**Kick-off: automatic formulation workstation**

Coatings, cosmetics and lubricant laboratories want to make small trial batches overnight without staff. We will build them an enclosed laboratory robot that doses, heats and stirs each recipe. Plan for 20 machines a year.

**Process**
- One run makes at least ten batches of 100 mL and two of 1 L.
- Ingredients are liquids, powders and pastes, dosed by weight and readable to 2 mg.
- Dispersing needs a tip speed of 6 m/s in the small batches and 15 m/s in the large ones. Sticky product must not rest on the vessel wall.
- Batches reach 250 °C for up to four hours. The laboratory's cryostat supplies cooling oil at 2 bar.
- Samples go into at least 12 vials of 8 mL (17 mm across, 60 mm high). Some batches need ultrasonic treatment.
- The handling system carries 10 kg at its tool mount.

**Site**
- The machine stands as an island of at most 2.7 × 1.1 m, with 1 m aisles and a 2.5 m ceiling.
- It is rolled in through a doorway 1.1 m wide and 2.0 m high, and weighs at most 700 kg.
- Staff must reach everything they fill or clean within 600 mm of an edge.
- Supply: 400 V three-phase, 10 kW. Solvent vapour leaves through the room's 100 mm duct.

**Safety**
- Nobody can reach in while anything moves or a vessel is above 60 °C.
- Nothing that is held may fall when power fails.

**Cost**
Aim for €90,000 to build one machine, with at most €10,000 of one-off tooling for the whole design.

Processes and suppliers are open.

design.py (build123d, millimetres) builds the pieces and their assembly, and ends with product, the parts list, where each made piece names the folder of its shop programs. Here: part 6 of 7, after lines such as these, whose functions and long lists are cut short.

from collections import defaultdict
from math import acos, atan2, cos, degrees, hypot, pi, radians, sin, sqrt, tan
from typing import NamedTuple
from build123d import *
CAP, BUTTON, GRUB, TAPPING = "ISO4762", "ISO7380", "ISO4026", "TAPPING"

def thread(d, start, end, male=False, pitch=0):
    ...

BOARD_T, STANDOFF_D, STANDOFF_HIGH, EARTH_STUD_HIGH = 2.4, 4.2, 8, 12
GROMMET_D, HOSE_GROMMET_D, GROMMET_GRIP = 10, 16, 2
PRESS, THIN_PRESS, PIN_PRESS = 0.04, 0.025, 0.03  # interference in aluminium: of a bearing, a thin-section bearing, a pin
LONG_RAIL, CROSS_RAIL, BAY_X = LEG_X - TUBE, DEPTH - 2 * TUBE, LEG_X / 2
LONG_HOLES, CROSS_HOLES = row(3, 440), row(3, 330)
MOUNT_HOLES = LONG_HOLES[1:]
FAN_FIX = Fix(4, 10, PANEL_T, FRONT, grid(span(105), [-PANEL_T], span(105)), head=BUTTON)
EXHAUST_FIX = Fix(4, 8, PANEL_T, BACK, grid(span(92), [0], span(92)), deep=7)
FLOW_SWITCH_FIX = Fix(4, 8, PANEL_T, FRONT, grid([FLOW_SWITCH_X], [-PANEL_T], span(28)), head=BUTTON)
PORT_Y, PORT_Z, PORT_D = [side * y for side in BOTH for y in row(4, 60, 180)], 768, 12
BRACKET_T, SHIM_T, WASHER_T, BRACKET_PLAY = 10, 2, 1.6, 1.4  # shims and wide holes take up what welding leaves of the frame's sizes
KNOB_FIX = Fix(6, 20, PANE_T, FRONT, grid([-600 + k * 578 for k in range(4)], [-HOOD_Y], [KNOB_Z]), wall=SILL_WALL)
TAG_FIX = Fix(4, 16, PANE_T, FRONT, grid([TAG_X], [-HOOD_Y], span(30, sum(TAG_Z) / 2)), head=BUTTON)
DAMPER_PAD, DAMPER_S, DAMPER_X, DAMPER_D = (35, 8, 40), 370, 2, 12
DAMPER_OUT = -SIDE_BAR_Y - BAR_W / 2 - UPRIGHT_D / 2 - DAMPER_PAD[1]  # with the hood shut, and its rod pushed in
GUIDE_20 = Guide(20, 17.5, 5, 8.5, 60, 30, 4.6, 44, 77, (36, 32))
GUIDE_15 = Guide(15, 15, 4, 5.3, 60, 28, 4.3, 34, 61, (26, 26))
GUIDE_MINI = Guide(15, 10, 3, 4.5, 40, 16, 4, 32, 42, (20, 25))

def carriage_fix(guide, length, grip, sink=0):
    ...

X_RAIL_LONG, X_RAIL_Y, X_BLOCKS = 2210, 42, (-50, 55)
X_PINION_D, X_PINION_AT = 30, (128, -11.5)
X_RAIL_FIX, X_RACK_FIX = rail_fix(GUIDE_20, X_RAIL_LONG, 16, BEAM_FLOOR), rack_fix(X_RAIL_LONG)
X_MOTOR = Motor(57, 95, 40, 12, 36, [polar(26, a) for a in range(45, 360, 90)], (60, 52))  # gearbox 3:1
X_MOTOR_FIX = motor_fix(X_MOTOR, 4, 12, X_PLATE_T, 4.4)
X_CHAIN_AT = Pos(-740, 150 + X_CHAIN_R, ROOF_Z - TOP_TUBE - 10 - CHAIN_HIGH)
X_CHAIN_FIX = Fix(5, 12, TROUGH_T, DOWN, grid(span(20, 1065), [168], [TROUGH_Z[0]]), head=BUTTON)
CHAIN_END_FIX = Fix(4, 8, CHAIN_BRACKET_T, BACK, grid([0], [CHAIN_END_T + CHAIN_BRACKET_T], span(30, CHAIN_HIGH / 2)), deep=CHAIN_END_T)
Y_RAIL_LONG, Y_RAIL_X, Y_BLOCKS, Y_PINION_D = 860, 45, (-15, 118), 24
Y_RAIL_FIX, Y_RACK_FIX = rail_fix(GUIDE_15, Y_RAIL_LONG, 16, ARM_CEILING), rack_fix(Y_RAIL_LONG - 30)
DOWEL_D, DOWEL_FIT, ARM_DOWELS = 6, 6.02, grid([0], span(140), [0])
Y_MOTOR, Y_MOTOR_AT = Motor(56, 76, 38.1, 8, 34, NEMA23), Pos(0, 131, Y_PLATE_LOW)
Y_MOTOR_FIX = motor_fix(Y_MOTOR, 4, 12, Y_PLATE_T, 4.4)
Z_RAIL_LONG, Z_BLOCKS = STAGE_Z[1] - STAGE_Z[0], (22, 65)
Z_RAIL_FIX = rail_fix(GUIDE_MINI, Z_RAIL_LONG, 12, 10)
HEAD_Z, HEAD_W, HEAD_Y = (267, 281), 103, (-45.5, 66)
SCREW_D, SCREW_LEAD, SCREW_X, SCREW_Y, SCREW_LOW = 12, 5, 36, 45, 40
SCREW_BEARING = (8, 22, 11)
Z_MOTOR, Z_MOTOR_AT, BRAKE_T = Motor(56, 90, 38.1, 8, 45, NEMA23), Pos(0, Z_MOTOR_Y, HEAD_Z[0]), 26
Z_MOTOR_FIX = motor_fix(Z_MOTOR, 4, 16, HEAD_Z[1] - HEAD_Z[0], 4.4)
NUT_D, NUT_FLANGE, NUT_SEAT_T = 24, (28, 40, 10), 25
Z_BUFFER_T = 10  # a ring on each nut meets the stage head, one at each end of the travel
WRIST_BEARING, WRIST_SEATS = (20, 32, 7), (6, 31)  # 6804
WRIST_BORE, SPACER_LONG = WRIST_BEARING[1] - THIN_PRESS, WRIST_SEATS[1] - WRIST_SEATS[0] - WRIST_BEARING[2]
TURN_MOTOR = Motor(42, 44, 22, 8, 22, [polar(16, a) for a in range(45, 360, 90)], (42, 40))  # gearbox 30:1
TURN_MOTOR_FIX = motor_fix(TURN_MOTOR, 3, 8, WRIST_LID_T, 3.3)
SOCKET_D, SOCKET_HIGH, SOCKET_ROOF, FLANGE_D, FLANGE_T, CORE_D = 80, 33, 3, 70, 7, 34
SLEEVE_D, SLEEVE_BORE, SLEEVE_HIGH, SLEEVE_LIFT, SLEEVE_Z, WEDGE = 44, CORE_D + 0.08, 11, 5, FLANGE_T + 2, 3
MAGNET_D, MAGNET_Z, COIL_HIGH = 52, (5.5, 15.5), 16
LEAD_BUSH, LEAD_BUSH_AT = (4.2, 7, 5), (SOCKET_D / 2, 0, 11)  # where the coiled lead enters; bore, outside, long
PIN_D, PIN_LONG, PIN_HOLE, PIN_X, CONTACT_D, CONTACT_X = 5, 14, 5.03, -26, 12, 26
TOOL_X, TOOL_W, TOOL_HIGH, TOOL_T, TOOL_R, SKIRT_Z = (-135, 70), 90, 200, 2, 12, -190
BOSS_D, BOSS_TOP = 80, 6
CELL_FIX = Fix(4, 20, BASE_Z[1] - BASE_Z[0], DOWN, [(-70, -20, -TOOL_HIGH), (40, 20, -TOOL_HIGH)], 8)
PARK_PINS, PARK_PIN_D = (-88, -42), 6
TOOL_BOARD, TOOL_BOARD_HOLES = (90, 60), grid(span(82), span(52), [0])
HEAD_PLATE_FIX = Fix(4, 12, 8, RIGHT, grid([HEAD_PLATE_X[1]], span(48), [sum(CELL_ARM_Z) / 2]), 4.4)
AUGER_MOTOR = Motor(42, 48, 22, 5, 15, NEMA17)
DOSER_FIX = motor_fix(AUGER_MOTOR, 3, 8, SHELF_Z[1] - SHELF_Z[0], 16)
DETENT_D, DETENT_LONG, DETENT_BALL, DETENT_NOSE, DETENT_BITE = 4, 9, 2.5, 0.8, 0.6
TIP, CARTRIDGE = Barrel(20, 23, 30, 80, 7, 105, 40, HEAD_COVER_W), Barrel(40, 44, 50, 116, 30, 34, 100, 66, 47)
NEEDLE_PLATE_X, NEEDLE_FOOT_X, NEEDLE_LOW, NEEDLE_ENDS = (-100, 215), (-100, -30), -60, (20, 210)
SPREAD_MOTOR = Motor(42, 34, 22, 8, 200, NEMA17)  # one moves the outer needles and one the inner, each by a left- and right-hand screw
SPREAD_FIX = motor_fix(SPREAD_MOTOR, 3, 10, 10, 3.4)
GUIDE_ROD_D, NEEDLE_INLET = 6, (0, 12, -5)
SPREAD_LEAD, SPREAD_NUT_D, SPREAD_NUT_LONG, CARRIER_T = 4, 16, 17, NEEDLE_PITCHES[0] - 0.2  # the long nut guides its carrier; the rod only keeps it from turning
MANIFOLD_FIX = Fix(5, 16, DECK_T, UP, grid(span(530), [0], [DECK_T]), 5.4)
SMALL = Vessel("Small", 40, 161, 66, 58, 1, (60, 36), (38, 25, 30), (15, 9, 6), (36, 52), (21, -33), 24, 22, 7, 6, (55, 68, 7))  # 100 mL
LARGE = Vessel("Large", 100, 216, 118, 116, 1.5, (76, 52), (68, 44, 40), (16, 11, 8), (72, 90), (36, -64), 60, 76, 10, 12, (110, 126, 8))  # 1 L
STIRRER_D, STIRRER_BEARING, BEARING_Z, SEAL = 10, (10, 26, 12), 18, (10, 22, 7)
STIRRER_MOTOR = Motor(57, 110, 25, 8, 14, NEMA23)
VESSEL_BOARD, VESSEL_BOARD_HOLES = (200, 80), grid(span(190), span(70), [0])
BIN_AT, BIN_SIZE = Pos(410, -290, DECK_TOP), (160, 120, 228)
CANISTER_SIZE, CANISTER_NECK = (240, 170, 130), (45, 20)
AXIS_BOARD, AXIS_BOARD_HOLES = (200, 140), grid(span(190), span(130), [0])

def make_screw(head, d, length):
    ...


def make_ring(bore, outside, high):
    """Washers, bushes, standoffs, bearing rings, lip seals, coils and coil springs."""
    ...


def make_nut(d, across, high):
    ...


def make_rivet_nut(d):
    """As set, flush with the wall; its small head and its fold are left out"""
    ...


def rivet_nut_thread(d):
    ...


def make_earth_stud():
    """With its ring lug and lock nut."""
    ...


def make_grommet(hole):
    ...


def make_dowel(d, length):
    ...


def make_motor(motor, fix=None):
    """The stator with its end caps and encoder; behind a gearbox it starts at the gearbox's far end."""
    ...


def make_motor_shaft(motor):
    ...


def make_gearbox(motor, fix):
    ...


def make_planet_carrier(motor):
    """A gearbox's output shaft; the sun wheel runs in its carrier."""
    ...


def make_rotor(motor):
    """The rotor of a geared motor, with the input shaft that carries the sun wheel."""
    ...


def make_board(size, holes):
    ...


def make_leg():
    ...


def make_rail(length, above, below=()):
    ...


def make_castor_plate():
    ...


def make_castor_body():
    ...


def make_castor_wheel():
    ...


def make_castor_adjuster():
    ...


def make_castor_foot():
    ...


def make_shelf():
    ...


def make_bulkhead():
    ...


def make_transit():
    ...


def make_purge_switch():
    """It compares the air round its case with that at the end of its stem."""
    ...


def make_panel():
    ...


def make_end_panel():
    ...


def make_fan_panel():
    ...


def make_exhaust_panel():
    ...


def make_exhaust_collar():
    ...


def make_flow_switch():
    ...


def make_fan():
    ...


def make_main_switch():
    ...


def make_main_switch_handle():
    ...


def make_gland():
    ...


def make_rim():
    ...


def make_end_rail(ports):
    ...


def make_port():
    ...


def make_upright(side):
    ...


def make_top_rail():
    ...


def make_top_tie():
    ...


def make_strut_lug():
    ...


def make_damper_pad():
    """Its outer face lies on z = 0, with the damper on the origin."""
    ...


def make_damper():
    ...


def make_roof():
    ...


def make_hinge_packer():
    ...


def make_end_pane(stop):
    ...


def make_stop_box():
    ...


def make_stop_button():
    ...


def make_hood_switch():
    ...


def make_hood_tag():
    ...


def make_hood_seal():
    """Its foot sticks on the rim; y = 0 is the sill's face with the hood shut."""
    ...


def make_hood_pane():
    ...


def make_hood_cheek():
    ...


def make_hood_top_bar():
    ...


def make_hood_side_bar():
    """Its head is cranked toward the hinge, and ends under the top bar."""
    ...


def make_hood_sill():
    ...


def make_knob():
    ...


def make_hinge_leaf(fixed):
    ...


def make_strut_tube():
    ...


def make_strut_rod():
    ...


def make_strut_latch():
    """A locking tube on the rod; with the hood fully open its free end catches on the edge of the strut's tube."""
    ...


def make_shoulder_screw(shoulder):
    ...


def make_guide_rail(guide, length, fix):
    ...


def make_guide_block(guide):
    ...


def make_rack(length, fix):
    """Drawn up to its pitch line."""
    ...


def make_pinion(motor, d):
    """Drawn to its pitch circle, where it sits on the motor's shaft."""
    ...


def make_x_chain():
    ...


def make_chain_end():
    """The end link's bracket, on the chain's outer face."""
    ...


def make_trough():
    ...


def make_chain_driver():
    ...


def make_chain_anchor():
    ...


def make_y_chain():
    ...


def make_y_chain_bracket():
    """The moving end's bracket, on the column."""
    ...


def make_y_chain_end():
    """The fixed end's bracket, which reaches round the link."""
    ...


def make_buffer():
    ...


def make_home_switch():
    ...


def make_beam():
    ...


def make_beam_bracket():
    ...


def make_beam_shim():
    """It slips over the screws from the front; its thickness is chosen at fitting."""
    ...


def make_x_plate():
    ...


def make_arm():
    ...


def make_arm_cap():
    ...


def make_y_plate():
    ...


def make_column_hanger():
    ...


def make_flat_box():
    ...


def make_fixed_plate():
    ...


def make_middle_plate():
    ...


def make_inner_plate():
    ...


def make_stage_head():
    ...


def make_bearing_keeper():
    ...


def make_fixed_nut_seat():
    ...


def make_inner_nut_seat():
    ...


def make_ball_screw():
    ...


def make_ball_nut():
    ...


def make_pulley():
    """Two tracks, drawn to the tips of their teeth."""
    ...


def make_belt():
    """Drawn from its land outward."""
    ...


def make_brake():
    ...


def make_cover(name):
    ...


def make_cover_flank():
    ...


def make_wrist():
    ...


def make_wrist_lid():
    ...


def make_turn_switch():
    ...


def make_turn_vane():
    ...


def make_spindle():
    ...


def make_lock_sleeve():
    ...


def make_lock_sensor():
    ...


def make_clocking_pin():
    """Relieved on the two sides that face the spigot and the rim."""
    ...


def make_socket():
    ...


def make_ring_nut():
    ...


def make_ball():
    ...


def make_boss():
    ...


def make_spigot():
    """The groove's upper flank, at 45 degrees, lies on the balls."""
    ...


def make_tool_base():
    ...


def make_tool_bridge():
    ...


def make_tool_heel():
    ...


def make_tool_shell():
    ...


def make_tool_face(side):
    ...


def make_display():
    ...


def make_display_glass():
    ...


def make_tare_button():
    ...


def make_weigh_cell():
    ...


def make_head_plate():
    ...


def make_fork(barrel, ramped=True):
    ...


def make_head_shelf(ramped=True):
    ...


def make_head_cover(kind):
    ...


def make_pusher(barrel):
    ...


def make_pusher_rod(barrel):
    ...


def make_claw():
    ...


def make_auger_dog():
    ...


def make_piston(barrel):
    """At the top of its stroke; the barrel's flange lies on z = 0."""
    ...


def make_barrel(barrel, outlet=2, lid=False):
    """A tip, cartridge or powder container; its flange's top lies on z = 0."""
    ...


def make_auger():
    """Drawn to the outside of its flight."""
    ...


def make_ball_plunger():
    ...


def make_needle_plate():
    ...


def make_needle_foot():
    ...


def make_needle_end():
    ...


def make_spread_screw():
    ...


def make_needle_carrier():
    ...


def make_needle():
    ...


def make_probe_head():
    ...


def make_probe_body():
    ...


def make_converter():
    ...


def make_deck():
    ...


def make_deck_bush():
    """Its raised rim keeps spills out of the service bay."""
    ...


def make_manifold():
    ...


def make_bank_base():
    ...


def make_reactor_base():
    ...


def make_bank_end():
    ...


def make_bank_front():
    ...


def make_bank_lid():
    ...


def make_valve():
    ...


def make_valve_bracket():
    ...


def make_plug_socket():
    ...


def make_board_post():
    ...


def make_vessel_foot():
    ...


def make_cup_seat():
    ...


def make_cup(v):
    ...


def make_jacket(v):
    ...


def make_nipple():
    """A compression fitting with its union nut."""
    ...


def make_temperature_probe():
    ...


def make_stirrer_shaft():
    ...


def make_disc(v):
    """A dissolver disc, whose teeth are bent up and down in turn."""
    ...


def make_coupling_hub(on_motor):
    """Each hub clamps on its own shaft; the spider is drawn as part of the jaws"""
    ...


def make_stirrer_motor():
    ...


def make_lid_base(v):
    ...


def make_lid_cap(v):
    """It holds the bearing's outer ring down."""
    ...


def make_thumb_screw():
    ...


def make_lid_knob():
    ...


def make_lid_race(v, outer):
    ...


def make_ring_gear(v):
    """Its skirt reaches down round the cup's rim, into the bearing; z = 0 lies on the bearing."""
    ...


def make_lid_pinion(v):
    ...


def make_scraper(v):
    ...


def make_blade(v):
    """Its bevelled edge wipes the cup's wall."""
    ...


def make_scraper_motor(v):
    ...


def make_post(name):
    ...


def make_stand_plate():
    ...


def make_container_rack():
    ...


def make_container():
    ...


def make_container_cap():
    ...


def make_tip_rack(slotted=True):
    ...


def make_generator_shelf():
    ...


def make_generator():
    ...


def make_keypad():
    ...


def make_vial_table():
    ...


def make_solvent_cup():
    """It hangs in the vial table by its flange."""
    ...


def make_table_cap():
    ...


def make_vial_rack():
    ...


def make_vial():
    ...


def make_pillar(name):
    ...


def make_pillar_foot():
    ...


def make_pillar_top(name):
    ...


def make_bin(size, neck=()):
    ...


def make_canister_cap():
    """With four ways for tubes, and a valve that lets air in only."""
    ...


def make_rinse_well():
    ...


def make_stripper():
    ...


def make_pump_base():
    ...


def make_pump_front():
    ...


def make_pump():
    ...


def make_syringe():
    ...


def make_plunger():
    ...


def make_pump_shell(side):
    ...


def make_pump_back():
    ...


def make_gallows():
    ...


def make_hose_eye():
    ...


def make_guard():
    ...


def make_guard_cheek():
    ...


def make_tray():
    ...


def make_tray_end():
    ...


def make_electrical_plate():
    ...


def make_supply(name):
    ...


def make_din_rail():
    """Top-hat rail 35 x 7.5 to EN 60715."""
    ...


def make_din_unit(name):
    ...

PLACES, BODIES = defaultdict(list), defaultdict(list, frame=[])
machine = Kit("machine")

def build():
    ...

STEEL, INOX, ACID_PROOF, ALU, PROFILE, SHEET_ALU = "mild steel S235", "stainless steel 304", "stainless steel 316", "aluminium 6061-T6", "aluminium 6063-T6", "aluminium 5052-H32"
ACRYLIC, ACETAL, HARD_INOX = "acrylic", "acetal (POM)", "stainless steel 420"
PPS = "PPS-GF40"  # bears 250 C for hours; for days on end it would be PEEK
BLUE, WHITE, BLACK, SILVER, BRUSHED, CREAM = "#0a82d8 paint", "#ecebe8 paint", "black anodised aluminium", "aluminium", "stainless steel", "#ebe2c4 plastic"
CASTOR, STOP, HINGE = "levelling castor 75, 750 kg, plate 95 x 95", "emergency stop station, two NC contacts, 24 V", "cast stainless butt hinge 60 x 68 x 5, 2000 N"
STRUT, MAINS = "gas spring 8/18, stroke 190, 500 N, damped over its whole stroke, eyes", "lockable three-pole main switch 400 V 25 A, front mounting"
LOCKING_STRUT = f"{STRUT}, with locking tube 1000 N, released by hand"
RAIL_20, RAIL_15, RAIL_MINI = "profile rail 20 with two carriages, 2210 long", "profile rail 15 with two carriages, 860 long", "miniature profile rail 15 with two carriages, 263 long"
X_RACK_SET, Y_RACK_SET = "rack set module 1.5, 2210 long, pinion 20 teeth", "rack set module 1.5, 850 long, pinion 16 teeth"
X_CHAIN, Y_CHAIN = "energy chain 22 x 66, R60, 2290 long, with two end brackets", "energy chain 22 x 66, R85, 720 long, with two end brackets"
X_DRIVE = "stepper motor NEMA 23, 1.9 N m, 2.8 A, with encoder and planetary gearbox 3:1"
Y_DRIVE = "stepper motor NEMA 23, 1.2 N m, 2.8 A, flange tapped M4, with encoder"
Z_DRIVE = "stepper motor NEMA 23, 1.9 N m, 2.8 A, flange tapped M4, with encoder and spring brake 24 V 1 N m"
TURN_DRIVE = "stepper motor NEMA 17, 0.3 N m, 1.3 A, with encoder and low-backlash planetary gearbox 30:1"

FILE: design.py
LEFT_SCREW, RIGHT_SCREW, SCREW_BALLS = "ball screw and nut 12 x 5, left hand", "ball screw and nut 12 x 5, right hand", "double-row angular contact bearing 30/8-2RS, 8 x 22 x 11"
SCREEN, SONIC, JAR = "graphic display module 3.2 inch, 5 V, self-adhesive bezel", "ultrasonic generator 230 V 70 W, output 40 V, with remote start input 24 V", "powder container 250 mL with cap"
PISTON_TIP, PASTE_TUBE, POWDER_TUBE = "disposable long-nosed tip 12.5 mL with piston", "dispensing cartridge 130 mL with piston and flatted flange", "powder dosing container 100 mL with auger 6 and flatted flange"
TIP_DRIVE, PASTE_DRIVE = "captive linear actuator NEMA 17, stroke 40, 300 N, 1 A", "captive linear actuator NEMA 17, stroke 100, 700 N, 1.5 A"
AUGER_DRIVE, SPREADER = "stepper motor NEMA 17, 0.55 N m, 1.5 A", "stepper motor NEMA 17, 0.26 N m, with CAN drive 24 V, left- and right-hand lead screw Tr8 x 4 and two round nuts"
STIRRER_DRIVE, STIRRER_BALLS = "brushless servo motor 48 V 400 W, 6000 rpm, with encoder and drive", "double-row angular contact bearing 3000-2RS, 10 x 26 x 12"
JAW_COUPLING = "backlash-free plug-in jaw coupling 20 x 24, clamp hubs 8 and 10, 2 N m"
SMALL_GEARMOTOR, LARGE_GEARMOTOR = "planetary gear motor 36, 48 V 30 W, 30:1, class H, for 180 C", "planetary gear motor 72, 48 V 100 W, 15:1, class H, for 180 C"
SMALL_RACE, LARGE_RACE = [f"sealed stainless thin-section four-point bearing {bore} x {outside} x {high}, 250 C" for bore, outside, high in (SMALL.bearing, LARGE.bearing)]
PUMP = "stepper motor syringe pump with six-port ceramic valve and 10 mL syringe, 24 V, CAN"


def made(folder, material, finish, **more):
    return {"folder": folder, "material": material, "finish": finish, **more}


def bought(name, finish, grams, material="aluminium", threads=(), **more):
    return {"bought": name, "finish": finish, "grams": grams, "material": material, **({"threads": list(threads)} if threads else {}), **more}


def copies(piece, shape):
    return [shape.moved(place) for place in PLACES[piece]]


if __name__ == "__main__":
    tool_point = build()
    assembly = Compound(children=[
        *copies("Rivet nut M4", make_rivet_nut(4)),  # Rivet nut M4
        *copies("Rivet nut M5", make_rivet_nut(5)),  # Rivet nut M5
        *copies("Rivet nut M6", make_rivet_nut(6)),  # Rivet nut M6
        *copies("Earth stud", make_earth_stud()),  # Earth stud
        *copies("Standoff", make_ring(3, STANDOFF_D, STANDOFF_HIGH)),  # Standoff
        *copies("Grommet", make_grommet(GROMMET_D)),  # Grommet
        *copies("Hose grommet", make_grommet(HOSE_GROMMET_D)),  # Hose grommet
        *copies("Leg", make_leg()),  # Leg
        *copies("Long rail", make_rail(LONG_RAIL, MOUNT_HOLES, LONG_HOLES)),  # Long rail
        *copies("Cross rail", make_rail(CROSS_RAIL, CROSS_HOLES)),  # Cross rail
        *copies("Castor plate", make_castor_plate()),  # Castor plate
        *copies("Castor body", make_castor_body()),  # Castor body
        *copies("Castor wheel", make_castor_wheel()),  # Castor wheel
        *copies("Castor adjuster", make_castor_adjuster()),  # Castor adjuster
        *copies("Castor foot", make_castor_foot()),  # Castor foot
        *copies("Shelf", make_shelf()),  # Shelf
        *copies("Bulkhead", make_bulkhead()),  # Bulkhead
        *copies("Cable transit", make_transit()),  # Cable transit
        *copies("Purge switch", make_purge_switch()),  # Purge switch
        *copies("Panel", make_panel()),  # Panel
        *copies("End panel", make_end_panel()),  # End panel
        *copies("Fan panel", make_fan_panel()),  # Fan panel
        *copies("Exhaust panel", make_exhaust_panel()),  # Exhaust panel
        *copies("Exhaust collar", make_exhaust_collar()),  # Exhaust collar
        *copies("Flow switch", make_flow_switch()),  # Flow switch
        *copies("Fan", make_fan()),  # Fan
        *copies("Main switch", make_main_switch()),  # Main switch
        *copies("Main switch handle", make_main_switch_handle()),  # Main switch handle
        *copies("Gland", make_gland()),  # Gland
        *copies("Gland nut", make_nut(20, 26, 6)),  # Gland nut
        *copies("Rim", make_rim()),  # Rim
        *copies("Port rail", make_end_rail(True)),  # Port rail
        *copies("Stop rail", make_end_rail(False)),  # Stop rail
        *copies("Port", make_port()),  # Port
        *copies("Upright", make_upright(1)),  # Upright
        *copies("Switch upright", make_upright(-1)),  # Switch upright
        *copies("Top rail", make_top_rail()),  # Top rail
        *copies("Top tie", make_top_tie()),  # Top tie
        *copies("Strut lug", make_strut_lug()),  # Strut lug
        *copies("Damper pad", make_damper_pad()),  # Damper pad
        *copies("Damper", make_damper()),  # Damper
        *copies("Damper nut", make_nut(DAMPER_D, 14, 4)),  # Damper nut
        *copies("Roof", make_roof()),  # Roof
        *copies("End pane", make_end_pane(False)),  # End pane
        *copies("Stop pane", make_end_pane(True)),  # Stop pane
        *copies("Stop box", make_stop_box()),  # Stop box
        *copies("Stop button", make_stop_button()),  # Stop button
        *copies("Hood switch", make_hood_switch()),  # Hood switch
        *copies("Hood tag", make_hood_tag()),  # Hood tag
        *copies("Hood seal", make_hood_seal()),  # Hood seal
        *copies("Hood pane", make_hood_pane()),  # Hood pane
        *copies("Hood cheek", make_hood_cheek()),  # Hood cheek
        *copies("Hood top bar", make_hood_top_bar()),  # Hood top bar
        *copies("Hood side bar", make_hood_side_bar()),  # Hood side bar
        *copies("Hood sill", make_hood_sill()),  # Hood sill
        *copies("Knob", make_knob()),  # Knob
        *copies("Fixed leaf", make_hinge_leaf(True)),  # Fixed leaf
        *copies("Hood leaf", make_hinge_leaf(False)),  # Hood leaf
        *copies("Hinge packer", make_hinge_packer()),  # Hinge packer
        *copies("Strut tube", make_strut_tube()),  # Strut tube
        *copies("Strut rod", make_strut_rod()),  # Strut rod
        *copies("Locking strut tube", make_strut_tube()),  # Locking strut tube
        *copies("Locking strut rod", make_strut_rod()),  # Locking strut rod
        *copies("Strut latch", make_strut_latch()),  # Strut latch
        *copies("Shoulder screw", make_shoulder_screw(10)),  # Shoulder screw
        *copies("Long shoulder screw", make_shoulder_screw(16)),  # Long shoulder screw
        *copies("Beam", make_beam()),  # Beam
        *copies("Beam bracket", make_beam_bracket()),  # Beam bracket
        *copies("Beam shim", make_beam_shim()),  # Beam shim
        *copies("Washer", make_ring(6.4, 12, WASHER_T)),  # Washer
        *copies("X rail", make_guide_rail(GUIDE_20, X_RAIL_LONG, X_RAIL_FIX)),  # X rail
        *copies("X block", make_guide_block(GUIDE_20)),  # X block
        *copies("X rack", make_rack(X_RAIL_LONG, X_RACK_FIX)),  # X rack
        *copies("X pinion", make_pinion(X_MOTOR, X_PINION_D)),  # X pinion
        *copies("X plate", make_x_plate()),  # X plate
        *copies("Dowel", make_dowel(DOWEL_D, 16)),  # Dowel
        *copies("X motor", make_motor(X_MOTOR)),  # X motor
        *copies("X rotor", make_rotor(X_MOTOR)),  # X rotor
        *copies("X gearbox", make_gearbox(X_MOTOR, X_MOTOR_FIX)),  # X gearbox
        *copies("X output", make_planet_carrier(X_MOTOR)),  # X output
        *copies("X chain", make_x_chain()),  # X chain
        *copies("X chain end", make_chain_end()),  # X chain end
        *copies("Chain trough", make_trough()),  # Chain trough
        *copies("Chain driver", make_chain_driver()),  # Chain driver
        *copies("Buffer", make_buffer()),  # Buffer
        *copies("Home switch", make_home_switch()),  # Home switch
        *copies("Arm", make_arm()),  # Arm
        *copies("Arm cap", make_arm_cap()),  # Arm cap
        *copies("Y rail", make_guide_rail(GUIDE_15, Y_RAIL_LONG, Y_RAIL_FIX)),  # Y rail
        *copies("Y block", make_guide_block(GUIDE_15)),  # Y block
        *copies("Y rack", make_rack(Y_RAIL_LONG - 10, Y_RACK_FIX)),  # Y rack
        *copies("Y pinion", make_pinion(Y_MOTOR, Y_PINION_D)),  # Y pinion
        *copies("Y plate", make_y_plate()),  # Y plate
        *copies("Y motor", make_motor(Y_MOTOR, Y_MOTOR_FIX)),  # Y motor
        *copies("Y rotor", make_motor_shaft(Y_MOTOR)),  # Y rotor
        *copies("Y chain", make_y_chain()),  # Y chain
        *copies("Y chain end", make_y_chain_end()),  # Y chain end
        *copies("Y chain bracket", make_y_chain_bracket()),  # Y chain bracket
        *copies("Chain anchor", make_chain_anchor()),  # Chain anchor
        *copies("Column hanger", make_column_hanger()),  # Column hanger
        *copies("Long dowel", make_dowel(DOWEL_D, 24)),  # Long dowel
        *copies("Flat cable box", make_flat_box()),  # Flat cable box
        *copies("Fixed plate", make_fixed_plate()),  # Fixed plate
        *copies("Middle plate", make_middle_plate()),  # Middle plate
        *copies("Inner plate", make_inner_plate()),  # Inner plate
        *copies("Z rail", make_guide_rail(GUIDE_MINI, Z_RAIL_LONG, Z_RAIL_FIX)),  # Z rail
        *copies("Z block", make_guide_block(GUIDE_MINI)),  # Z block
        *copies("Stage head", make_stage_head()),  # Stage head
        *copies("Bearing keeper", make_bearing_keeper()),  # Bearing keeper
        *copies("Fixed nut seat", make_fixed_nut_seat()),  # Fixed nut seat
        *copies("Inner nut seat", make_inner_nut_seat()),  # Inner nut seat
        *copies("Left-hand screw", make_ball_screw()),  # Left-hand screw
        *copies("Left-hand nut", make_ball_nut()),  # Left-hand nut
        *copies("Right-hand screw", make_ball_screw()),  # Right-hand screw
        *copies("Right-hand nut", make_ball_nut()),  # Right-hand nut
        *copies("Z buffer", make_ring(SCREW_D + 1, NUT_D, Z_BUFFER_T)),  # Z buffer
        *copies("Bearing 30-8 outer", make_ring(13.2, *SCREW_BEARING[1:])),  # Bearing 30-8 outer
        *copies("Bearing 30-8 inner", make_ring(SCREW_BEARING[0], 13, SCREW_BEARING[2])),  # Bearing 30-8 inner
        *copies("Screw nut", make_nut(8, 13, 4)),  # Screw nut
        *copies("Z pulley", make_pulley()),  # Z pulley
        *copies("Z belt", make_belt()),  # Z belt
        *copies("Z motor", make_motor(Z_MOTOR, Z_MOTOR_FIX)),  # Z motor
        *copies("Z brake", make_brake()),  # Z brake
        *copies("Z rotor", make_motor_shaft(Z_MOTOR)),  # Z rotor
        *copies("Outer cover", make_cover("outer")),  # Outer cover
        *copies("Cover flank", make_cover_flank()),  # Cover flank
        *copies("Middle cover", make_cover("middle")),  # Middle cover
        *copies("Inner cover", make_cover("inner")),  # Inner cover
        *copies("Wrist", make_wrist()),  # Wrist
        *copies("Wrist lid", make_wrist_lid()),  # Wrist lid
        *copies("Turn switch", make_turn_switch()),  # Turn switch
        *copies("Turn vane", make_turn_vane()),  # Turn vane
        *copies("Bearing 6804 outer", make_ring(24, *WRIST_BEARING[1:])),  # Bearing 6804 outer
        *copies("Bearing 6804 inner", make_ring(WRIST_BEARING[0], 23.8, WRIST_BEARING[2])),  # Bearing 6804 inner
        *copies("Bearing spacer", make_ring(WRIST_BEARING[0] + 0.1, 23.5, SPACER_LONG)),  # Bearing spacer
        *copies("Outer spacer", make_ring(28, WRIST_BORE - 0.1, SPACER_LONG)),  # Outer spacer
        *copies("Ring nut", make_ring_nut()),  # Ring nut
        *copies("Turn motor", make_motor(TURN_MOTOR)),  # Turn motor
        *copies("Turn rotor", make_rotor(TURN_MOTOR)),  # Turn rotor
        *copies("Turn gearbox", make_gearbox(TURN_MOTOR, TURN_MOTOR_FIX)),  # Turn gearbox
        *copies("Turn output", make_planet_carrier(TURN_MOTOR)),  # Turn output
        *copies("Spindle", make_spindle()),  # Spindle
        *copies("Lock sleeve", make_lock_sleeve()),  # Lock sleeve
        *copies("Lock spring", make_ring(35, 38.2, SOCKET_HIGH - SOCKET_ROOF - SLEEVE_Z - SLEEVE_HIGH)),  # Lock spring
        *copies("Lock ball", make_ball()),  # Lock ball
        *copies("Lock magnet", make_ring(SLEEVE_D + 0.05, MAGNET_D, MAGNET_Z[1] - MAGNET_Z[0])),  # Lock magnet
        *copies("Lock coil", make_ring(MAGNET_D + 1, FLANGE_D, COIL_HIGH)),  # Lock coil
        *copies("Lock sensor", make_lock_sensor()),  # Lock sensor
        *copies("Lead bush", make_ring(LEAD_BUSH[0], LEAD_BUSH[1] - 0.05, LEAD_BUSH[2])),  # Lead bush
        *copies("Socket", make_socket()),  # Socket
        *copies("Contact probes", make_ring(1, CONTACT_D - 0.05, FLANGE_T)),  # Contact probes
        *copies("Boss", make_boss()),  # Boss
        *copies("Spigot", make_spigot()),  # Spigot
        *copies("Clocking pin", make_clocking_pin()),  # Clocking pin
        *copies("Contact pads", make_ring(1, CONTACT_D - 0.05, BOSS_TOP + TOOL_T)),  # Contact pads
        *copies("Tool base", make_tool_base()),  # Tool base
        *copies("Tool bridge", make_tool_bridge()),  # Tool bridge
        *copies("Tool shell", make_tool_shell()),  # Tool shell
        *copies("Tool heel", make_tool_heel()),  # Tool heel
        *copies("Tool front", make_tool_face(-1)),  # Tool front
        *copies("Tool back", make_tool_face(1)),  # Tool back
        *copies("Display", make_display()),  # Display
        *copies("Display glass", make_display_glass()),  # Display glass
        *copies("Tare button", make_tare_button()),  # Tare button
        *copies("Weigh cell", make_weigh_cell()),  # Weigh cell
        *copies("Tool board", make_board(TOOL_BOARD, TOOL_BOARD_HOLES)),  # Tool board
        *copies("Head plate", make_head_plate()),  # Head plate
        *copies("Tip fork", make_fork(TIP)),  # Tip fork
        *copies("Cartridge fork", make_fork(CARTRIDGE)),  # Cartridge fork
        *copies("Head shelf", make_head_shelf()),  # Head shelf
        *copies("Short head cover", make_head_cover("Short")),  # Short head cover
        *copies("Tall head cover", make_head_cover("Tall")),  # Tall head cover
        *copies("Paste head cover", make_head_cover("Paste")),  # Paste head cover
        *copies("Tip actuator", make_pusher(TIP)),  # Tip actuator
        *copies("Tip rod", make_pusher_rod(TIP)),  # Tip rod
        *copies("Paste actuator", make_pusher(CARTRIDGE)),  # Paste actuator
        *copies("Paste rod", make_pusher_rod(CARTRIDGE)),  # Paste rod
        *copies("Claw", make_claw()),  # Claw
        *copies("Auger dog", make_auger_dog()),  # Auger dog
        *copies("Ball plunger", make_ball_plunger()),  # Ball plunger
        *copies("Tip", make_barrel(TIP)),  # Tip
        *copies("Tip piston", make_piston(TIP)),  # Tip piston
        *copies("Cartridge", make_barrel(CARTRIDGE)),  # Cartridge
        *copies("Cartridge piston", make_piston(CARTRIDGE)),  # Cartridge piston
        *copies("Powder container", make_barrel(CARTRIDGE, 6, True)),  # Powder container
        *copies("Auger", make_auger()),  # Auger
        *copies("Auger motor", make_motor(AUGER_MOTOR, DOSER_FIX)),  # Auger motor
        *copies("Auger rotor", make_motor_shaft(AUGER_MOTOR)),  # Auger rotor
        *copies("Needle plate", make_needle_plate()),  # Needle plate
        *copies("Needle foot", make_needle_foot()),  # Needle foot
        *copies("Needle end", make_needle_end()),  # Needle end
        *copies("Spread motor", make_motor(SPREAD_MOTOR, SPREAD_FIX)),  # Spread motor
        *copies("Spread screw", make_spread_screw()),  # Spread screw
        *copies("Spread nut", make_ring(SPREAD_MOTOR.shaft + 0.05, SPREAD_NUT_D + 0.05, SPREAD_NUT_LONG)),  # Spread nut
        *copies("Needle carrier", make_needle_carrier()),  # Needle carrier
        *copies("Spread bush", make_ring(SPREAD_MOTOR.shaft + 0.05, SPREAD_MOTOR.pilot + 0.05, 10)),  # Spread bush
        *copies("Stop collar", make_ring(SPREAD_MOTOR.shaft, SPREAD_NUT_D, 9)),  # Stop collar
        *copies("Guide rod", make_dowel(GUIDE_ROD_D, NEEDLE_ENDS[1] - NEEDLE_ENDS[0] + 10)),  # Guide rod
        *copies("Needle", make_needle()),  # Needle
        *copies("Probe head", make_probe_head()),  # Probe head
        *copies("Probe body", make_probe_body()),  # Probe body
        *copies("Converter", make_converter()),  # Converter
        *copies("Deck", make_deck()),  # Deck
        *copies("Deck bush", make_deck_bush()),  # Deck bush
        *copies("Valve bracket", make_valve_bracket()),  # Valve bracket
        *copies("Manifold", make_manifold()),  # Manifold
        *copies("Bank base", make_bank_base()),  # Bank base
        *copies("Reactor base", make_reactor_base()),  # Reactor base
        *copies("Bank end", make_bank_end()),  # Bank end
        *copies("Bank front", make_bank_front()),  # Bank front
        *copies("Bank lid", make_bank_lid()),  # Bank lid
        *copies("Valve", make_valve()),  # Valve
        *copies("Plug socket", make_plug_socket()),  # Plug socket
        *copies("Panel nut", make_nut(12, 18, 6)),  # Panel nut
        *copies("Board post", make_board_post()),  # Board post
        *copies("Vessel board", make_board(VESSEL_BOARD, VESSEL_BOARD_HOLES)),  # Vessel board
        *copies("Vessel foot", make_vessel_foot()),  # Vessel foot
        *copies("Cup seat", make_cup_seat()),  # Cup seat
        *copies("Lip seal", make_ring(SEAL[0], SEAL[1] + 2 * PRESS, SEAL[2])),  # Lip seal
        *copies("Bearing 3000 outer", make_ring(16.2, *STIRRER_BEARING[1:])),  # Bearing 3000 outer
        *copies("Bearing 3000 inner", make_ring(STIRRER_BEARING[0], 16, STIRRER_BEARING[2])),  # Bearing 3000 inner
        *copies("Shaft coupling", make_coupling_hub(False)),  # Shaft coupling
        *copies("Motor hub", make_coupling_hub(True)),  # Motor hub
        *copies("Stirrer motor", make_stirrer_motor()),  # Stirrer motor
        *copies("Stirrer rotor", make_motor_shaft(STIRRER_MOTOR)),  # Stirrer rotor
        *copies("Nipple", make_nipple()),  # Nipple
        *copies("Temperature probe", make_temperature_probe()),  # Temperature probe
        *copies("Thumb screw", make_thumb_screw()),  # Thumb screw
        *copies("Lid knob", make_lid_knob()),  # Lid knob
        *copies("Small cup", make_cup(SMALL)),  # Small cup
        *copies("Small jacket", make_jacket(SMALL)),  # Small jacket
        *copies("Small heater", make_ring(SMALL.jacket, SMALL.jacket + 6, 18)),  # Small heater
        *copies("Stirrer shaft", make_stirrer_shaft()),  # Stirrer shaft
        *copies("Small disc", make_disc(SMALL)),  # Small disc
        *copies("Small lid base", make_lid_base(SMALL)),  # Small lid base
        *copies("Small lid cap", make_lid_cap(SMALL)),  # Small lid cap
        *copies("Small ring gear", make_ring_gear(SMALL)),  # Small ring gear
        *copies("Small lid pinion", make_lid_pinion(SMALL)),  # Small lid pinion
        *copies("Small scraper", make_scraper(SMALL)),  # Small scraper
        *copies("Small blade", make_blade(SMALL)),  # Small blade
        *copies("Small lid bearing outer", make_lid_race(SMALL, True)),  # Small lid bearing outer
        *copies("Small lid bearing inner", make_lid_race(SMALL, False)),  # Small lid bearing inner
        *copies("Small scraper motor", make_scraper_motor(SMALL)),  # Small scraper motor
        *copies("Small scraper output", make_motor_shaft(SMALL.gearmotor)),  # Small scraper output
        *copies("Large cup", make_cup(LARGE)),  # Large cup
        *copies("Large jacket", make_jacket(LARGE)),  # Large jacket
        *copies("Large heater", make_ring(LARGE.jacket, LARGE.jacket + 6, 18)),  # Large heater
        *copies("Large disc", make_disc(LARGE)),  # Large disc
        *copies("Large lid base", make_lid_base(LARGE)),  # Large lid base
        *copies("Large lid cap", make_lid_cap(LARGE)),  # Large lid cap
        *copies("Large ring gear", make_ring_gear(LARGE)),  # Large ring gear
        *copies("Large lid pinion", make_lid_pinion(LARGE)),  # Large lid pinion
        *copies("Large scraper", make_scraper(LARGE)),  # Large scraper
        *copies("Large blade", make_blade(LARGE)),  # Large blade
        *copies("Large lid bearing outer", make_lid_race(LARGE, True)),  # Large lid bearing outer
        *copies("Large lid bearing inner", make_lid_race(LARGE, False)),  # Large lid bearing inner
        *copies("Large scraper motor", make_scraper_motor(LARGE)),  # Large scraper motor
        *copies("Large scraper output", make_motor_shaft(LARGE.gearmotor)),  # Large scraper output
        *copies("Stand post", make_post("Stand post")),  # Stand post
        *copies("Container post", make_post("Container post")),  # Container post
        *copies("Tip post", make_post("Tip post")),  # Tip post
        *copies("Generator post", make_post("Generator post")),  # Generator post
        *copies("Table post", make_post("Table post")),  # Table post
        *copies("Stand plate", make_stand_plate()),  # Stand plate
        *copies("Park pin", make_dowel(PARK_PIN_D, 16)),  # Park pin
        *copies("Container rack", make_container_rack()),  # Container rack
        *copies("Container", make_container()),  # Container
        *copies("Container cap", make_container_cap()),  # Container cap
        *copies("Tip rack", make_tip_rack()),  # Tip rack
        *copies("Generator shelf", make_generator_shelf()),  # Generator shelf
        *copies("Generator", make_generator()),  # Generator
        *copies("Keypad", make_keypad()),  # Keypad
        *copies("Vial table", make_vial_table()),  # Vial table
        *copies("Solvent cup", make_solvent_cup()),  # Solvent cup
        *copies("Table cap", make_table_cap()),  # Table cap
        *copies("Vial rack", make_vial_rack()),  # Vial rack
        *copies("Vial", make_vial()),  # Vial
        *copies("Pillar foot", make_pillar_foot()),  # Pillar foot
        *copies("Needle pillar", make_pillar("Needle")),  # Needle pillar
        *copies("Probe pillar", make_pillar("Probe")),  # Probe pillar
        *copies("Needle pillar top", make_pillar_top("Needle")),  # Needle pillar top
        *copies("Probe pillar top", make_pillar_top("Probe")),  # Probe pillar top
        *copies("Waste bin", make_bin(BIN_SIZE)),  # Waste bin
        *copies("Tip stripper", make_stripper()),  # Tip stripper
        *copies("Pump base", make_pump_base()),  # Pump base
        *copies("Pump front", make_pump_front()),  # Pump front
        *copies("Pump", make_pump()),  # Pump
        *copies("Syringe", make_syringe()),  # Syringe
        *copies("Plunger", make_plunger()),  # Plunger
        *copies("Left pump shell", make_pump_shell(-1)),  # Left pump shell
        *copies("Right pump shell", make_pump_shell(1)),  # Right pump shell
        *copies("Pump back", make_pump_back()),  # Pump back
        *copies("Gallows", make_gallows()),  # Gallows
        *copies("Hose eye", make_hose_eye()),  # Hose eye
        *copies("Guard", make_guard()),  # Guard
        *copies("Guard cheek", make_guard_cheek()),  # Guard cheek
        *copies("Tray", make_tray()),  # Tray
        *copies("Tray end", make_tray_end()),  # Tray end
        *copies("Canister", make_bin(CANISTER_SIZE, CANISTER_NECK)),  # Canister
        *copies("Canister cap", make_canister_cap()),  # Canister cap
        *copies("Rinse well", make_rinse_well()),  # Rinse well
        *copies("Electrical plate", make_electrical_plate()),  # Electrical plate
        *copies("Axis board", make_board(AXIS_BOARD, AXIS_BOARD_HOLES)),  # Axis board
        *copies("Drive supply", make_supply("Drive supply")),  # Drive supply
        *copies("Axis supply", make_supply("Axis supply")),  # Axis supply
        *copies("Logic supply", make_supply("Logic supply")),  # Logic supply
        *copies("Mains filter", make_supply("Mains filter")),  # Mains filter
        *copies("Top-hat rail", make_din_rail()),  # Top-hat rail
        *copies("Breaker", make_din_unit("Breaker")),  # Breaker
        *copies("Contactor", make_din_unit("Contactor")),  # Contactor
        *copies("Safety relay", make_din_unit("Safety relay")),  # Safety relay
        *copies("Terminals", make_din_unit("Terminals")),  # Terminals
        *copies("Fuse block", make_din_unit("Fuse block")),  # Fuse block
        *copies("Set screw M3x5", make_screw(GRUB, 3, 5)),  # Set screw M3x5
        *copies("Set screw M4x5", make_screw(GRUB, 4, 5)),  # Set screw M4x5
        *copies("Set screw M4x6", make_screw(GRUB, 4, 6)),  # Set screw M4x6
        *copies("Set screw M5x16", make_screw(GRUB, 5, 16)),  # Set screw M5x16
        *copies("Cap screw M3x6", make_screw(CAP, 3, 6)),  # Cap screw M3x6
        *copies("Cap screw M3x8", make_screw(CAP, 3, 8)),  # Cap screw M3x8
        *copies("Cap screw M3x10", make_screw(CAP, 3, 10)),  # Cap screw M3x10
        *copies("Cap screw M3x12", make_screw(CAP, 3, 12)),  # Cap screw M3x12
        *copies("Cap screw M3x20", make_screw(CAP, 3, 20)),  # Cap screw M3x20
        *copies("Cap screw M4x8", make_screw(CAP, 4, 8)),  # Cap screw M4x8
        *copies("Cap screw M4x10", make_screw(CAP, 4, 10)),  # Cap screw M4x10
        *copies("Cap screw M4x12", make_screw(CAP, 4, 12)),  # Cap screw M4x12
        *copies("Cap screw M4x16", make_screw(CAP, 4, 16)),  # Cap screw M4x16
        *copies("Cap screw M4x20", make_screw(CAP, 4, 20)),  # Cap screw M4x20
        *copies("Cap screw M4x25", make_screw(CAP, 4, 25)),  # Cap screw M4x25
        *copies("Cap screw M4x55", make_screw(CAP, 4, 55)),  # Cap screw M4x55
        *copies("Cap screw M5x10", make_screw(CAP, 5, 10)),  # Cap screw M5x10
        *copies("Cap screw M5x16", make_screw(CAP, 5, 16)),  # Cap screw M5x16
        *copies("Cap screw M5x20", make_screw(CAP, 5, 20)),  # Cap screw M5x20
        *copies("Cap screw M6x10", make_screw(CAP, 6, 10)),  # Cap screw M6x10
        *copies("Cap screw M6x16", make_screw(CAP, 6, 16)),  # Cap screw M6x16
        *copies("Cap screw M6x20", make_screw(CAP, 6, 20)),  # Cap screw M6x20
        *copies("Cap screw M6x25", make_screw(CAP, 6, 25)),  # Cap screw M6x25
        *copies("Cap screw M8x16", make_screw(CAP, 8, 16)),  # Cap screw M8x16
        *copies("Button screw M3x6", make_screw(BUTTON, 3, 6)),  # Button screw M3x6
        *copies("Button screw M3x8", make_screw(BUTTON, 3, 8)),  # Button screw M3x8
        *copies("Button screw M3x10", make_screw(BUTTON, 3, 10)),  # Button screw M3x10
        *copies("Button screw M4x8", make_screw(BUTTON, 4, 8)),  # Button screw M4x8
        *copies("Button screw M4x10", make_screw(BUTTON, 4, 10)),  # Button screw M4x10
        *copies("Button screw M4x12", make_screw(BUTTON, 4, 12)),  # Button screw M4x12
        *copies("Button screw M4x16", make_screw(BUTTON, 4, 16)),  # Button screw M4x16
        *copies("Button screw M5x8", make_screw(BUTTON, 5, 8)),  # Button screw M5x8
        *copies("Button screw M5x10", make_screw(BUTTON, 5, 10)),  # Button screw M5x10
        *copies("Button screw M5x12", make_screw(BUTTON, 5, 12)),  # Button screw M5x12
        *copies("Button screw M5x16", make_screw(BUTTON, 5, 16)),  # Button screw M5x16
        *copies("Button screw M5x20", make_screw(BUTTON, 5, 20)),  # Button screw M5x20
        *copies("Tapping screw 2.9x9.5", make_screw(TAPPING, 2.9, 9.5)),  # Tapping screw 2.9x9.5
    ])

    product = {
        "name": "Formulation workstation with tool-changing gantry",
        "yearly": 20,
        "pieces": {
            "Rivet nut M4": bought("steel rivet nut M4 for walls to 3 thick, as set", "zinc steel", 1.1, STEEL, rivet_nut_thread(4)),
            "Rivet nut M5": bought("steel rivet nut M5 for walls to 3 thick, as set", "zinc steel", 1.6, STEEL, rivet_nut_thread(5)),
            "Rivet nut M6": bought("steel rivet nut M6 for walls to 3 thick, as set", "zinc steel", 3.4, STEEL, rivet_nut_thread(6)),
            "Earth stud": bought("earthing weld stud M5 x 12 with ring lug and lock nut", BRUSHED, 4, INOX),
            "Standoff": {"bought": "STANDOFF M3x8"},
            "Grommet": bought("rubber grommet for a hole of 10", "black rubber", 1, "rubber EPDM"),
            "Hose grommet": bought("FKM grommet for a hole of 16", "black rubber", 1, "rubber FKM"),
            "Leg": made("leg", STEEL, BLUE),
            "Long rail": made("long_rail", STEEL, BLUE),
            "Cross rail": made("cross_rail", STEEL, BLUE),
            "Castor plate": made("castor_plate", STEEL, BLUE),
            "Castor body": bought(CASTOR, "#e6dfcd paint", 1100),
            "Castor wheel": bought(CASTOR, "black plastic", 160, "PA6"),
            "Castor adjuster": bought(CASTOR, "#c8281e plastic", 60, "PA6"),
            "Castor foot": bought(CASTOR, "black plastic", 280, "PA6"),
            "Shelf": made("shelf", STEEL, BLUE),

            "Bulkhead": made("bulkhead", STEEL, BLUE),
            "Cable transit": bought("cable entry plate IP65 with 48 sealing membranes for cables of 2.5 to 8.5", "grey plastic", 140, "PA6"),
            "Purge switch": bought("differential air pressure switch 20 Pa, panel mount M12, 24 V", "grey plastic", 60, "PA6", [thread(12, (0, 0, 0), (0, 0, -12), True)]),
            "Panel": made("panel", INOX, BRUSHED),
            "End panel": made("end_panel", INOX, BRUSHED),
            "Fan panel": made("fan_panel", INOX, BRUSHED),
            "Exhaust panel": made("exhaust_panel", INOX, BRUSHED),
            "Exhaust collar": bought("flanged duct spigot DN100", BRUSHED, 320, INOX, EXHAUST_FIX.threads()),
            "Flow switch": bought("air flow switch with side probe 78, adjustable, for solvent vapour, 24 V", "grey plastic", 80, "PBT", FLOW_SWITCH_FIX.threads()),
            "Fan": bought("fan 120 x 25, 24 V 4 W, with threaded inserts", "black plastic", 160, "PBT", FAN_FIX.threads()),
            "Main switch": bought(MAINS, "#f0c010 plastic", 140, "PA6"),
            "Main switch handle": bought(MAINS, "#d02018 plastic", 20, "PA6"),
            "Gland": bought("cable gland M20 x 1.5 with strain relief", "grey plastic", 12, "PA6", [thread(20, (0, 0, 0), (0, 0, -10), True, 1.5)]),
            "Gland nut": bought("gland lock nut M20 x 1.5", "grey plastic", 3, "PA6", [thread(20, (0, 0, 0), (0, 0, 6), pitch=1.5)]),
            "Rim": made("rim", STEEL, BLUE),
            "Port rail": made("port_rail", STEEL, BLUE),
            "Stop rail": made("stop_rail", STEEL, BLUE),
            "Port": bought("bulkhead compression fitting M12 x 1 for gas, vacuum and oil, with cap", "black plastic", 25, "brass", [thread(PORT_D, (0, 0, 0), (0, 0, -8), True, 1)]),
            "Upright": made("upright", STEEL, BLUE),
            "Switch upright": made("switch_upright", STEEL, BLUE),
            "Top rail": made("top_rail", STEEL, BLUE),
            "Top tie": made("top_tie", STEEL, BLUE),
            "Strut lug": made("strut_lug", STEEL, BLUE),
            "Damper pad": made("damper_pad", STEEL, BLUE),
            "Damper": bought("self-compensating shock absorber M12 x 1, stroke 10, 9 J", "blackened steel", 35, STEEL, [thread(DAMPER_D, (0, 0, DAMPER_OUT - 6), (0, 0, -42), True, 1)]),
            "Damper nut": bought("lock nut M12 x 1, 14 across", "blackened steel", 2, STEEL, [thread(DAMPER_D, (0, 0, 0), (0, 0, 4), pitch=1)]),
            "Roof": made("roof", ACRYLIC, "clear"),
            "End pane": made("end_pane", ACRYLIC, "clear"),
            "Stop pane": made("stop_pane", ACRYLIC, "clear"),
            "Stop box": bought(STOP, "#f0c010 plastic", 130, "PC"),
            "Stop button": bought(STOP, "#d02018 plastic", 30, "PA6"),
            "Hood switch": bought("guard switch with spring-shut bolt 500 N, opened by 24 V 6 W or a service key, two channels", "black plastic", 420, "PA6"),
            "Hood tag": bought("coded tongue for the guard switch, on its spacer block", "black plastic", 110, "PA6", TAG_FIX.threads()),
            "Hood seal": bought("self-adhesive EPDM sponge bulb profile 10 with foot", "light grey rubber", 130, "foam"),
            "Hood pane": made("hood_pane", ACRYLIC, "clear"),
            "Hood cheek": made("hood_cheek", ACRYLIC, "clear"),
            "Hood top bar": made("hood_top_bar", PROFILE, SILVER),
            "Hood side bar": made("hood_side_bar", ALU, SILVER),
            "Hood sill": made("hood_sill", PROFILE, SILVER),
            "Knob": bought("knob 28 with stud M6 x 20", "black plastic", 12, "PA6", [thread(6, (0, 0, 0), (0, 0, -KNOB_FIX.length), True)]),
            "Fixed leaf": bought(HINGE, BRUSHED, 95, INOX),
            "Hood leaf": bought(HINGE, BRUSHED, 80, INOX),
            "Hinge packer": made("hinge_packer", ALU, SILVER),
            "Strut tube": bought(STRUT, "black paint", 230, STEEL),
            "Strut rod": bought(STRUT, "chrome", 130, STEEL),
            "Locking strut tube": bought(LOCKING_STRUT, "black paint", 230, STEEL),
            "Locking strut rod": bought(LOCKING_STRUT, "chrome", 130, STEEL),
            "Strut latch": bought(LOCKING_STRUT, "black paint", 135, STEEL),
            "Shoulder screw": bought("shoulder screw ISO 7379 8 x 10, M6", "blackened steel", 10, STEEL, [thread(6, (0, 0, 0), (0, 0, -9), True)]),
            "Long shoulder screw": bought("shoulder screw ISO 7379 8 x 16, M6", "blackened steel", 12, STEEL, [thread(6, (0, 0, 0), (0, 0, -9), True)]),
            "Beam": made("beam", PROFILE, SILVER),
            "Beam bracket": made("beam_bracket", ALU, SILVER),
            "Beam shim": made("beam_shim", INOX, BRUSHED),
            "Washer": {"bought": "ISO7089 M6"},
            "X rail": bought(RAIL_20, "ground steel", 4880, "bearing steel"),
            "X block": bought(RAIL_20, "ground steel", 300, "bearing steel", carriage_fix(GUIDE_20, 0, 0).threads()),
            "X rack": bought(X_RACK_SET, "bright steel", 3700, "steel C45"),
            "X pinion": bought(X_RACK_SET, "bright steel", 95, "steel C45", [thread(4, (X_MOTOR.shaft / 2, 0, X_MOTOR.reach - 19), (X_PINION_D / 2 - 2.5, 0, X_MOTOR.reach - 19))]),
            "X plate": made("x_plate", ALU, SILVER),
            "Dowel": {"bought": "ISO2338 6x16"},
            "X motor": bought(X_DRIVE, "aluminium", 950, "laminated steel"),
            "X rotor": bought(X_DRIVE, "bright steel", 280, "steel C45"),
            "X gearbox": bought(X_DRIVE, "aluminium", 540, "aluminium", X_MOTOR_FIX.threads()),
            "X output": bought(X_DRIVE, "ground steel", 210, "steel C45"),
            "X chain": bought(X_CHAIN, "black plastic", 1800, "PA6", X_CHAIN_FIX.inside(X_CHAIN_AT).threads()),
            "X chain end": bought(X_CHAIN, "black plastic", 12, "PA6", CHAIN_END_FIX.threads()),
            "Chain trough": made("chain_trough", ACRYLIC, "clear"),
            "Chain driver": made("chain_driver", INOX, BRUSHED),
            "Buffer": bought("rubber buffer 16 x 8 with stud M5", "black rubber", 4, "rubber", [thread(5, (0, 0, 0), (0, 0, -7), True)]),
            "Home switch": bought("inductive switch 8 x 8, range 3, 24 V", "black plastic", 8, "PBT"),
            "Arm": made("arm", PROFILE, SILVER),
            "Arm cap": made("arm_cap", ALU, BLUE),
            "Y rail": bought(RAIL_15, "ground steel", 1250, "bearing steel"),
            "Y block": bought(RAIL_15, "ground steel", 180, "bearing steel", carriage_fix(GUIDE_15, 0, 0).threads()),
            "Y rack": bought(Y_RACK_SET, "blackened steel", 1420, "steel C45"),
            "Y pinion": bought(Y_RACK_SET, "bright steel", 65, "steel C45", [thread(4, (Y_MOTOR.shaft / 2, 0, Y_MOTOR.reach - 19), (Y_PINION_D / 2 - 2.5, 0, Y_MOTOR.reach - 19))]),
            "Y plate": made("y_plate", ALU, BLACK),
            "Y motor": bought(Y_DRIVE, "black paint", 780, "laminated steel", Y_MOTOR_FIX.threads()),
            "Y rotor": bought(Y_DRIVE, "ground steel", 20, "steel C45"),
            "Y chain": bought(Y_CHAIN, "black plastic", 560, "PA6"),
            "Y chain end": bought(Y_CHAIN, "black plastic", 24, "PA6", CHAIN_END_FIX.threads()),
            "Y chain bracket": bought(Y_CHAIN, "black plastic", 11, "PA6"),
            "Chain anchor": made("chain_anchor", INOX, BRUSHED),
            "Column hanger": made("column_hanger", ALU, SILVER),
            "Long dowel": {"bought": "ISO2338 6x24"},
            "Flat cable box": bought("potted junction of round leads and a high-flex flat cable 40 x 0.5, 3 A a core", "black plastic", 30, "PA6"),
            "Fixed plate": made("fixed_plate", ALU, SILVER),
            "Middle plate": made("middle_plate", ALU, SILVER),
            "Inner plate": made("inner_plate", ALU, SILVER),
            "Z rail": bought(RAIL_MINI, "ground steel", 280, "bearing steel"),
            "Z block": bought(RAIL_MINI, "ground steel", 59, "bearing steel", carriage_fix(GUIDE_MINI, 0, 0).threads()),
            "Stage head": made("stage_head", ALU, SILVER),
            "Bearing keeper": made("bearing_keeper", INOX, BRUSHED),
            "Fixed nut seat": made("fixed_nut_seat", ALU, SILVER),
            "Inner nut seat": made("inner_nut_seat", ALU, SILVER),
            "Left-hand screw": bought(LEFT_SCREW, "bright steel", 220, "bearing steel", [thread(8, (0, 0, HEAD_Z[1] + 30), (0, 0, HEAD_Z[1] + 37), True)]),
            "Left-hand nut": bought(LEFT_SCREW, "grey steel", 130, "bearing steel"),
            "Right-hand screw": bought(RIGHT_SCREW, "bright steel", 220, "bearing steel", [thread(8, (0, 0, HEAD_Z[1] + 30), (0, 0, HEAD_Z[1] + 37), True)]),
            "Right-hand nut": bought(RIGHT_SCREW, "grey steel", 130, "bearing steel"),
            "Z buffer": bought("polyurethane buffer ring 24 x 13 x 10, 90 Shore A", "#c8a050 plastic", 4, "polyurethane"),
            "Bearing 30-8 outer": bought(SCREW_BALLS, "ground steel", 14, "bearing steel"),
            "Bearing 30-8 inner": bought(SCREW_BALLS, "ground steel", 7, "bearing steel"),
            "Screw nut": {"bought": "ISO4035 M8"},
            "Z pulley": bought("timing pulley HTD 3M, 24 teeth, two tracks of 9, bore 8", "aluminium", 32, "aluminium", [thread(4, (4, 0, 18), (10, 0, 18))]),
            "Z belt": bought("timing belt HTD 3M, 9 wide, endless, 207 long", "black rubber", 5, "rubber", flexible=True),
            "Z motor": bought(Z_DRIVE, "black paint", 1080, "laminated steel", Z_MOTOR_FIX.threads()),
            "Z brake": bought(Z_DRIVE, "grey steel", 330, "steel C45"),
            "Z rotor": bought(Z_DRIVE, "ground steel", 24, "steel C45"),
            "Outer cover": made("outer_cover", INOX, BRUSHED),
            "Cover flank": made("cover_flank", INOX, BRUSHED),
            "Middle cover": made("middle_cover", INOX, BRUSHED),
            "Inner cover": made("inner_cover", INOX, BRUSHED),
            "Wrist": made("wrist", ALU, BLACK),
            "Wrist lid": made("wrist_lid", ALU, BLACK),
            "Turn switch": bought("inductive switch, smooth barrel 4 x 25, range 1.5, 24 V", BRUSHED, 3, INOX),
            "Turn vane": made("turn_vane", "galvanised steel DX51D", "zinc steel"),
            "Bearing 6804 outer": {"bought": "BEARING 6804"},
            "Bearing 6804 inner": {"bought": "BEARING 6804"},
            "Bearing spacer": made("bearing_spacer", ALU, SILVER),
            "Outer spacer": made("outer_spacer", ALU, SILVER),
            "Ring nut": bought("slim bearing lock nut M20 x 1", "blackened steel", 10, "steel C45", [thread(20, (0, 0, 0), (0, 0, 6), pitch=1)]),
            "Turn motor": bought(TURN_DRIVE, "black paint", 260, "laminated steel"),
            "Turn rotor": bought(TURN_DRIVE, "bright steel", 70, "steel C45"),
            "Turn gearbox": bought(TURN_DRIVE, "aluminium", 200, "aluminium", TURN_MOTOR_FIX.threads()),
            "Turn output": bought(TURN_DRIVE, "ground steel", 95, "steel C45"),
            "Spindle": made("spindle", INOX, BRUSHED),
            "Lock sleeve": made("lock_sleeve", HARD_INOX, BRUSHED),
            "Lock spring": bought("stainless compression spring, wire 1.2, 38 across, free length 42, 0.19 N/mm, ground ends", BRUSHED, 4, INOX),
            "Lock ball": {"bought": "BALL 6"},
            "Lock magnet": bought("radially magnetised neodymium ring 52 x 44 x 10", "nickel", 45, "neodymium"),
            "Lock coil": bought("self-bonded voice coil 70 x 53 x 16, 24 V 24 W, 25 % duty", "copper", 170, "copper"),
            "Lock sensor": bought("potted Hall switch 8 x 3 x 3, 24 V", "black plastic", 0.2, "PBT"),
            "Lead bush": bought("rubber cable bush 4 x 7 x 5", "black rubber", 0.15, "rubber FKM"),
            "Socket": made("socket", ALU, BLACK),
            "Contact probes": bought("spring contact block, eight gold probes, 3 A", "black plastic", 3, "PBT"),
            "Boss": made("boss", ALU, BLACK),
            "Spigot": made("spigot", HARD_INOX, BRUSHED),
            "Clocking pin": bought("hardened diamond locating pin 5 x 14 with long lead", "ground steel", 2, HARD_INOX),
            "Contact pads": bought("contact block, eight gold pads, 3 A", "black plastic", 3, "PBT"),
            "Tool base": made("tool_base", ALU, BLACK),
            "Tool bridge": made("tool_bridge", ALU, SILVER),
            "Tool shell": made("tool_shell", INOX, BRUSHED),
            "Tool heel": made("tool_heel", INOX, BRUSHED),
            "Tool front": made("tool_front", SHEET_ALU, WHITE),
            "Tool back": made("tool_back", SHEET_ALU, WHITE),
            "Display": bought(SCREEN, "#2f7fd0 plastic", 55, "ABS"),
            "Display glass": bought(SCREEN, "#3c424c plastic", 10, "glass"),
            "Tare button": bought("sealed push button 8 mm, 24 V", "black plastic", 4, "PA6"),
            "Weigh cell": bought("force-compensation weigh cell, 220 g by 1 mg on a dead load of 0.7 to 1.6 kg, with overload stops, 24 V", "aluminium", 1100, "aluminium", CELL_FIX.threads() + HEAD_PLATE_FIX.threads()),
            "Tool board": made("tool_board", "FR4", "green"),
            "Head plate": made("head_plate", ALU, BLACK),
            "Tip fork": made("tip_fork", ALU, BLACK),
            "Cartridge fork": made("cartridge_fork", ALU, BLACK),
            "Head shelf": made("head_shelf", ALU, BLACK),
            "Short head cover": made("short_head_cover", "PA12", "#2a2826 plastic"),
            "Tall head cover": made("tall_head_cover", "PA12", "#2a2826 plastic"),
            "Paste head cover": made("paste_head_cover", "PA12", "#2a2826 plastic"),
            "Tip actuator": bought(TIP_DRIVE, "black paint", 300, "laminated steel", DOSER_FIX.threads()),
            "Tip rod": bought(TIP_DRIVE, "ground steel", 18, INOX),
            "Paste actuator": bought(PASTE_DRIVE, "black paint", 480, "laminated steel", DOSER_FIX.threads()),
            "Paste rod": bought(PASTE_DRIVE, "ground steel", 30, INOX),
            "Claw": made("claw", ALU, SILVER),
            "Auger dog": made("auger_dog", ALU, SILVER),
            "Ball plunger": bought("sprung ball detent M4, 9 long, stroke 0.8, 4 to 9 N", "blackened steel", 0.7, STEEL, [thread(DETENT_D, (0, 0, 0), (0, 0, DETENT_LONG), True)]),
            "Tip": bought(PISTON_TIP, CREAM, 10, "PP"),
            "Tip piston": bought(PISTON_TIP, CREAM, 6, "PP"),
            "Cartridge": bought(PASTE_TUBE, "#dcdcd8 plastic", 35, "PP"),
            "Cartridge piston": bought(PASTE_TUBE, "white plastic", 12, "PP"),
            "Powder container": bought(POWDER_TUBE, CREAM, 38, "PP"),
            "Auger": bought(POWDER_TUBE, "white plastic", 4, "PP"),
            "Auger motor": bought(AUGER_DRIVE, "black paint", 340, "laminated steel", DOSER_FIX.threads()),
            "Auger rotor": bought(AUGER_DRIVE, "ground steel", 5, "steel C45"),
            "Needle plate": made("needle_plate", ALU, SILVER),
            "Needle foot": made("needle_foot", ACETAL, "white plastic"),
            "Needle end": made("needle_end", ALU, SILVER),
            "Spread motor": bought(SPREADER, "black paint", 230, "laminated steel", SPREAD_FIX.threads()),
            "Spread screw": bought(SPREADER, "bright steel", 75, INOX),
            "Spread nut": bought(SPREADER, "black plastic", 4, "acetal"),
            "Needle carrier": made("needle_carrier", ALU, BLACK),
            "Spread bush": bought("plain bush 8 x 22 x 10", "bronze", 24, "sintered bronze"),
            "Stop collar": bought("slit clamp collar 8 x 16 x 9", BRUSHED, 10, INOX),
            "Guide rod": bought("ground stainless shaft 6 x 200", "ground steel", 44, HARD_INOX),
            "Needle": bought("pipetting needle 250 with sleeve and side inlet, M5", "black plastic", 16, INOX, [thread(5, (0, 0, 10), (0, 0, 0), True)]),
            "Probe head": made("probe_head", ALU, BLACK),
            "Probe body": made("probe_body", ALU, SILVER),
            "Converter": bought("ultrasonic converter 20 kHz 70 W with matching transformer for 40 V and sonotrode 13", BRUSHED, 420, "titanium"),
            "Deck": made("deck", ALU, SILVER),
            "Deck bush": bought("rubber cable bush for a hole of 36 in 10 thick plate", "black rubber", 12, "rubber FKM"),
            "Valve bracket": made("valve_bracket", INOX, BRUSHED),
            "Manifold": bought("oil manifold for 250 C, one inlet G3/8 and fifteen compression outlets", BRUSHED, 1900, INOX, MANIFOLD_FIX.threads()),
            "Bank base": made("bank_base", ALU, BLACK),
            "Reactor base": made("reactor_base", ALU, BLACK),
            "Bank end": made("bank_end", ALU, SILVER),
            "Bank front": made("bank_front", INOX, BRUSHED),
            "Bank lid": made("bank_lid", INOX, BRUSHED),
            "Valve": bought("two-way solenoid valve for hot oil, 250 C, normally shut, compression ports, panel mount M12, 48 V 3 W", BRUSHED, 110, INOX, [thread(12, (0, 0, 0), (0, 0, -12), True)]),
            "Plug socket": bought("panel socket M12, eight poles, 2 A", "black plastic", 14, "PA6", [thread(12, (0, 0, 0), (0, 0, -12), True)]),
            "Panel nut": {"bought": "ISO4035 M12"},
            "Board post": bought("hexagon standoff M3 x 8, male and female", "brass", 2, "brass", [thread(3, (0, 0, 0), (0, 0, -6), True), thread(3, (0, 0, STANDOFF_HIGH), (0, 0, 2))]),
            "Vessel board": made("vessel_board", "FR4", "green"),
            "Vessel foot": made("vessel_foot", ALU, SILVER),
            "Cup seat": made("cup_seat", PPS, "#d8d0bc plastic"),
            "Lip seal": bought("PTFE lip seal 10 x 22 x 7 in a stainless case, 260 C", "black plastic", 5, "PTFE"),
            "Bearing 3000 outer": bought(STIRRER_BALLS, "ground steel", 17, "bearing steel"),
            "Bearing 3000 inner": bought(STIRRER_BALLS, "ground steel", 8, "bearing steel"),
            "Shaft coupling": bought(JAW_COUPLING, "aluminium", 8),
            "Motor hub": bought(JAW_COUPLING, "aluminium", 8),
            "Stirrer motor": bought(STIRRER_DRIVE, "black paint", 1050, "laminated steel"),
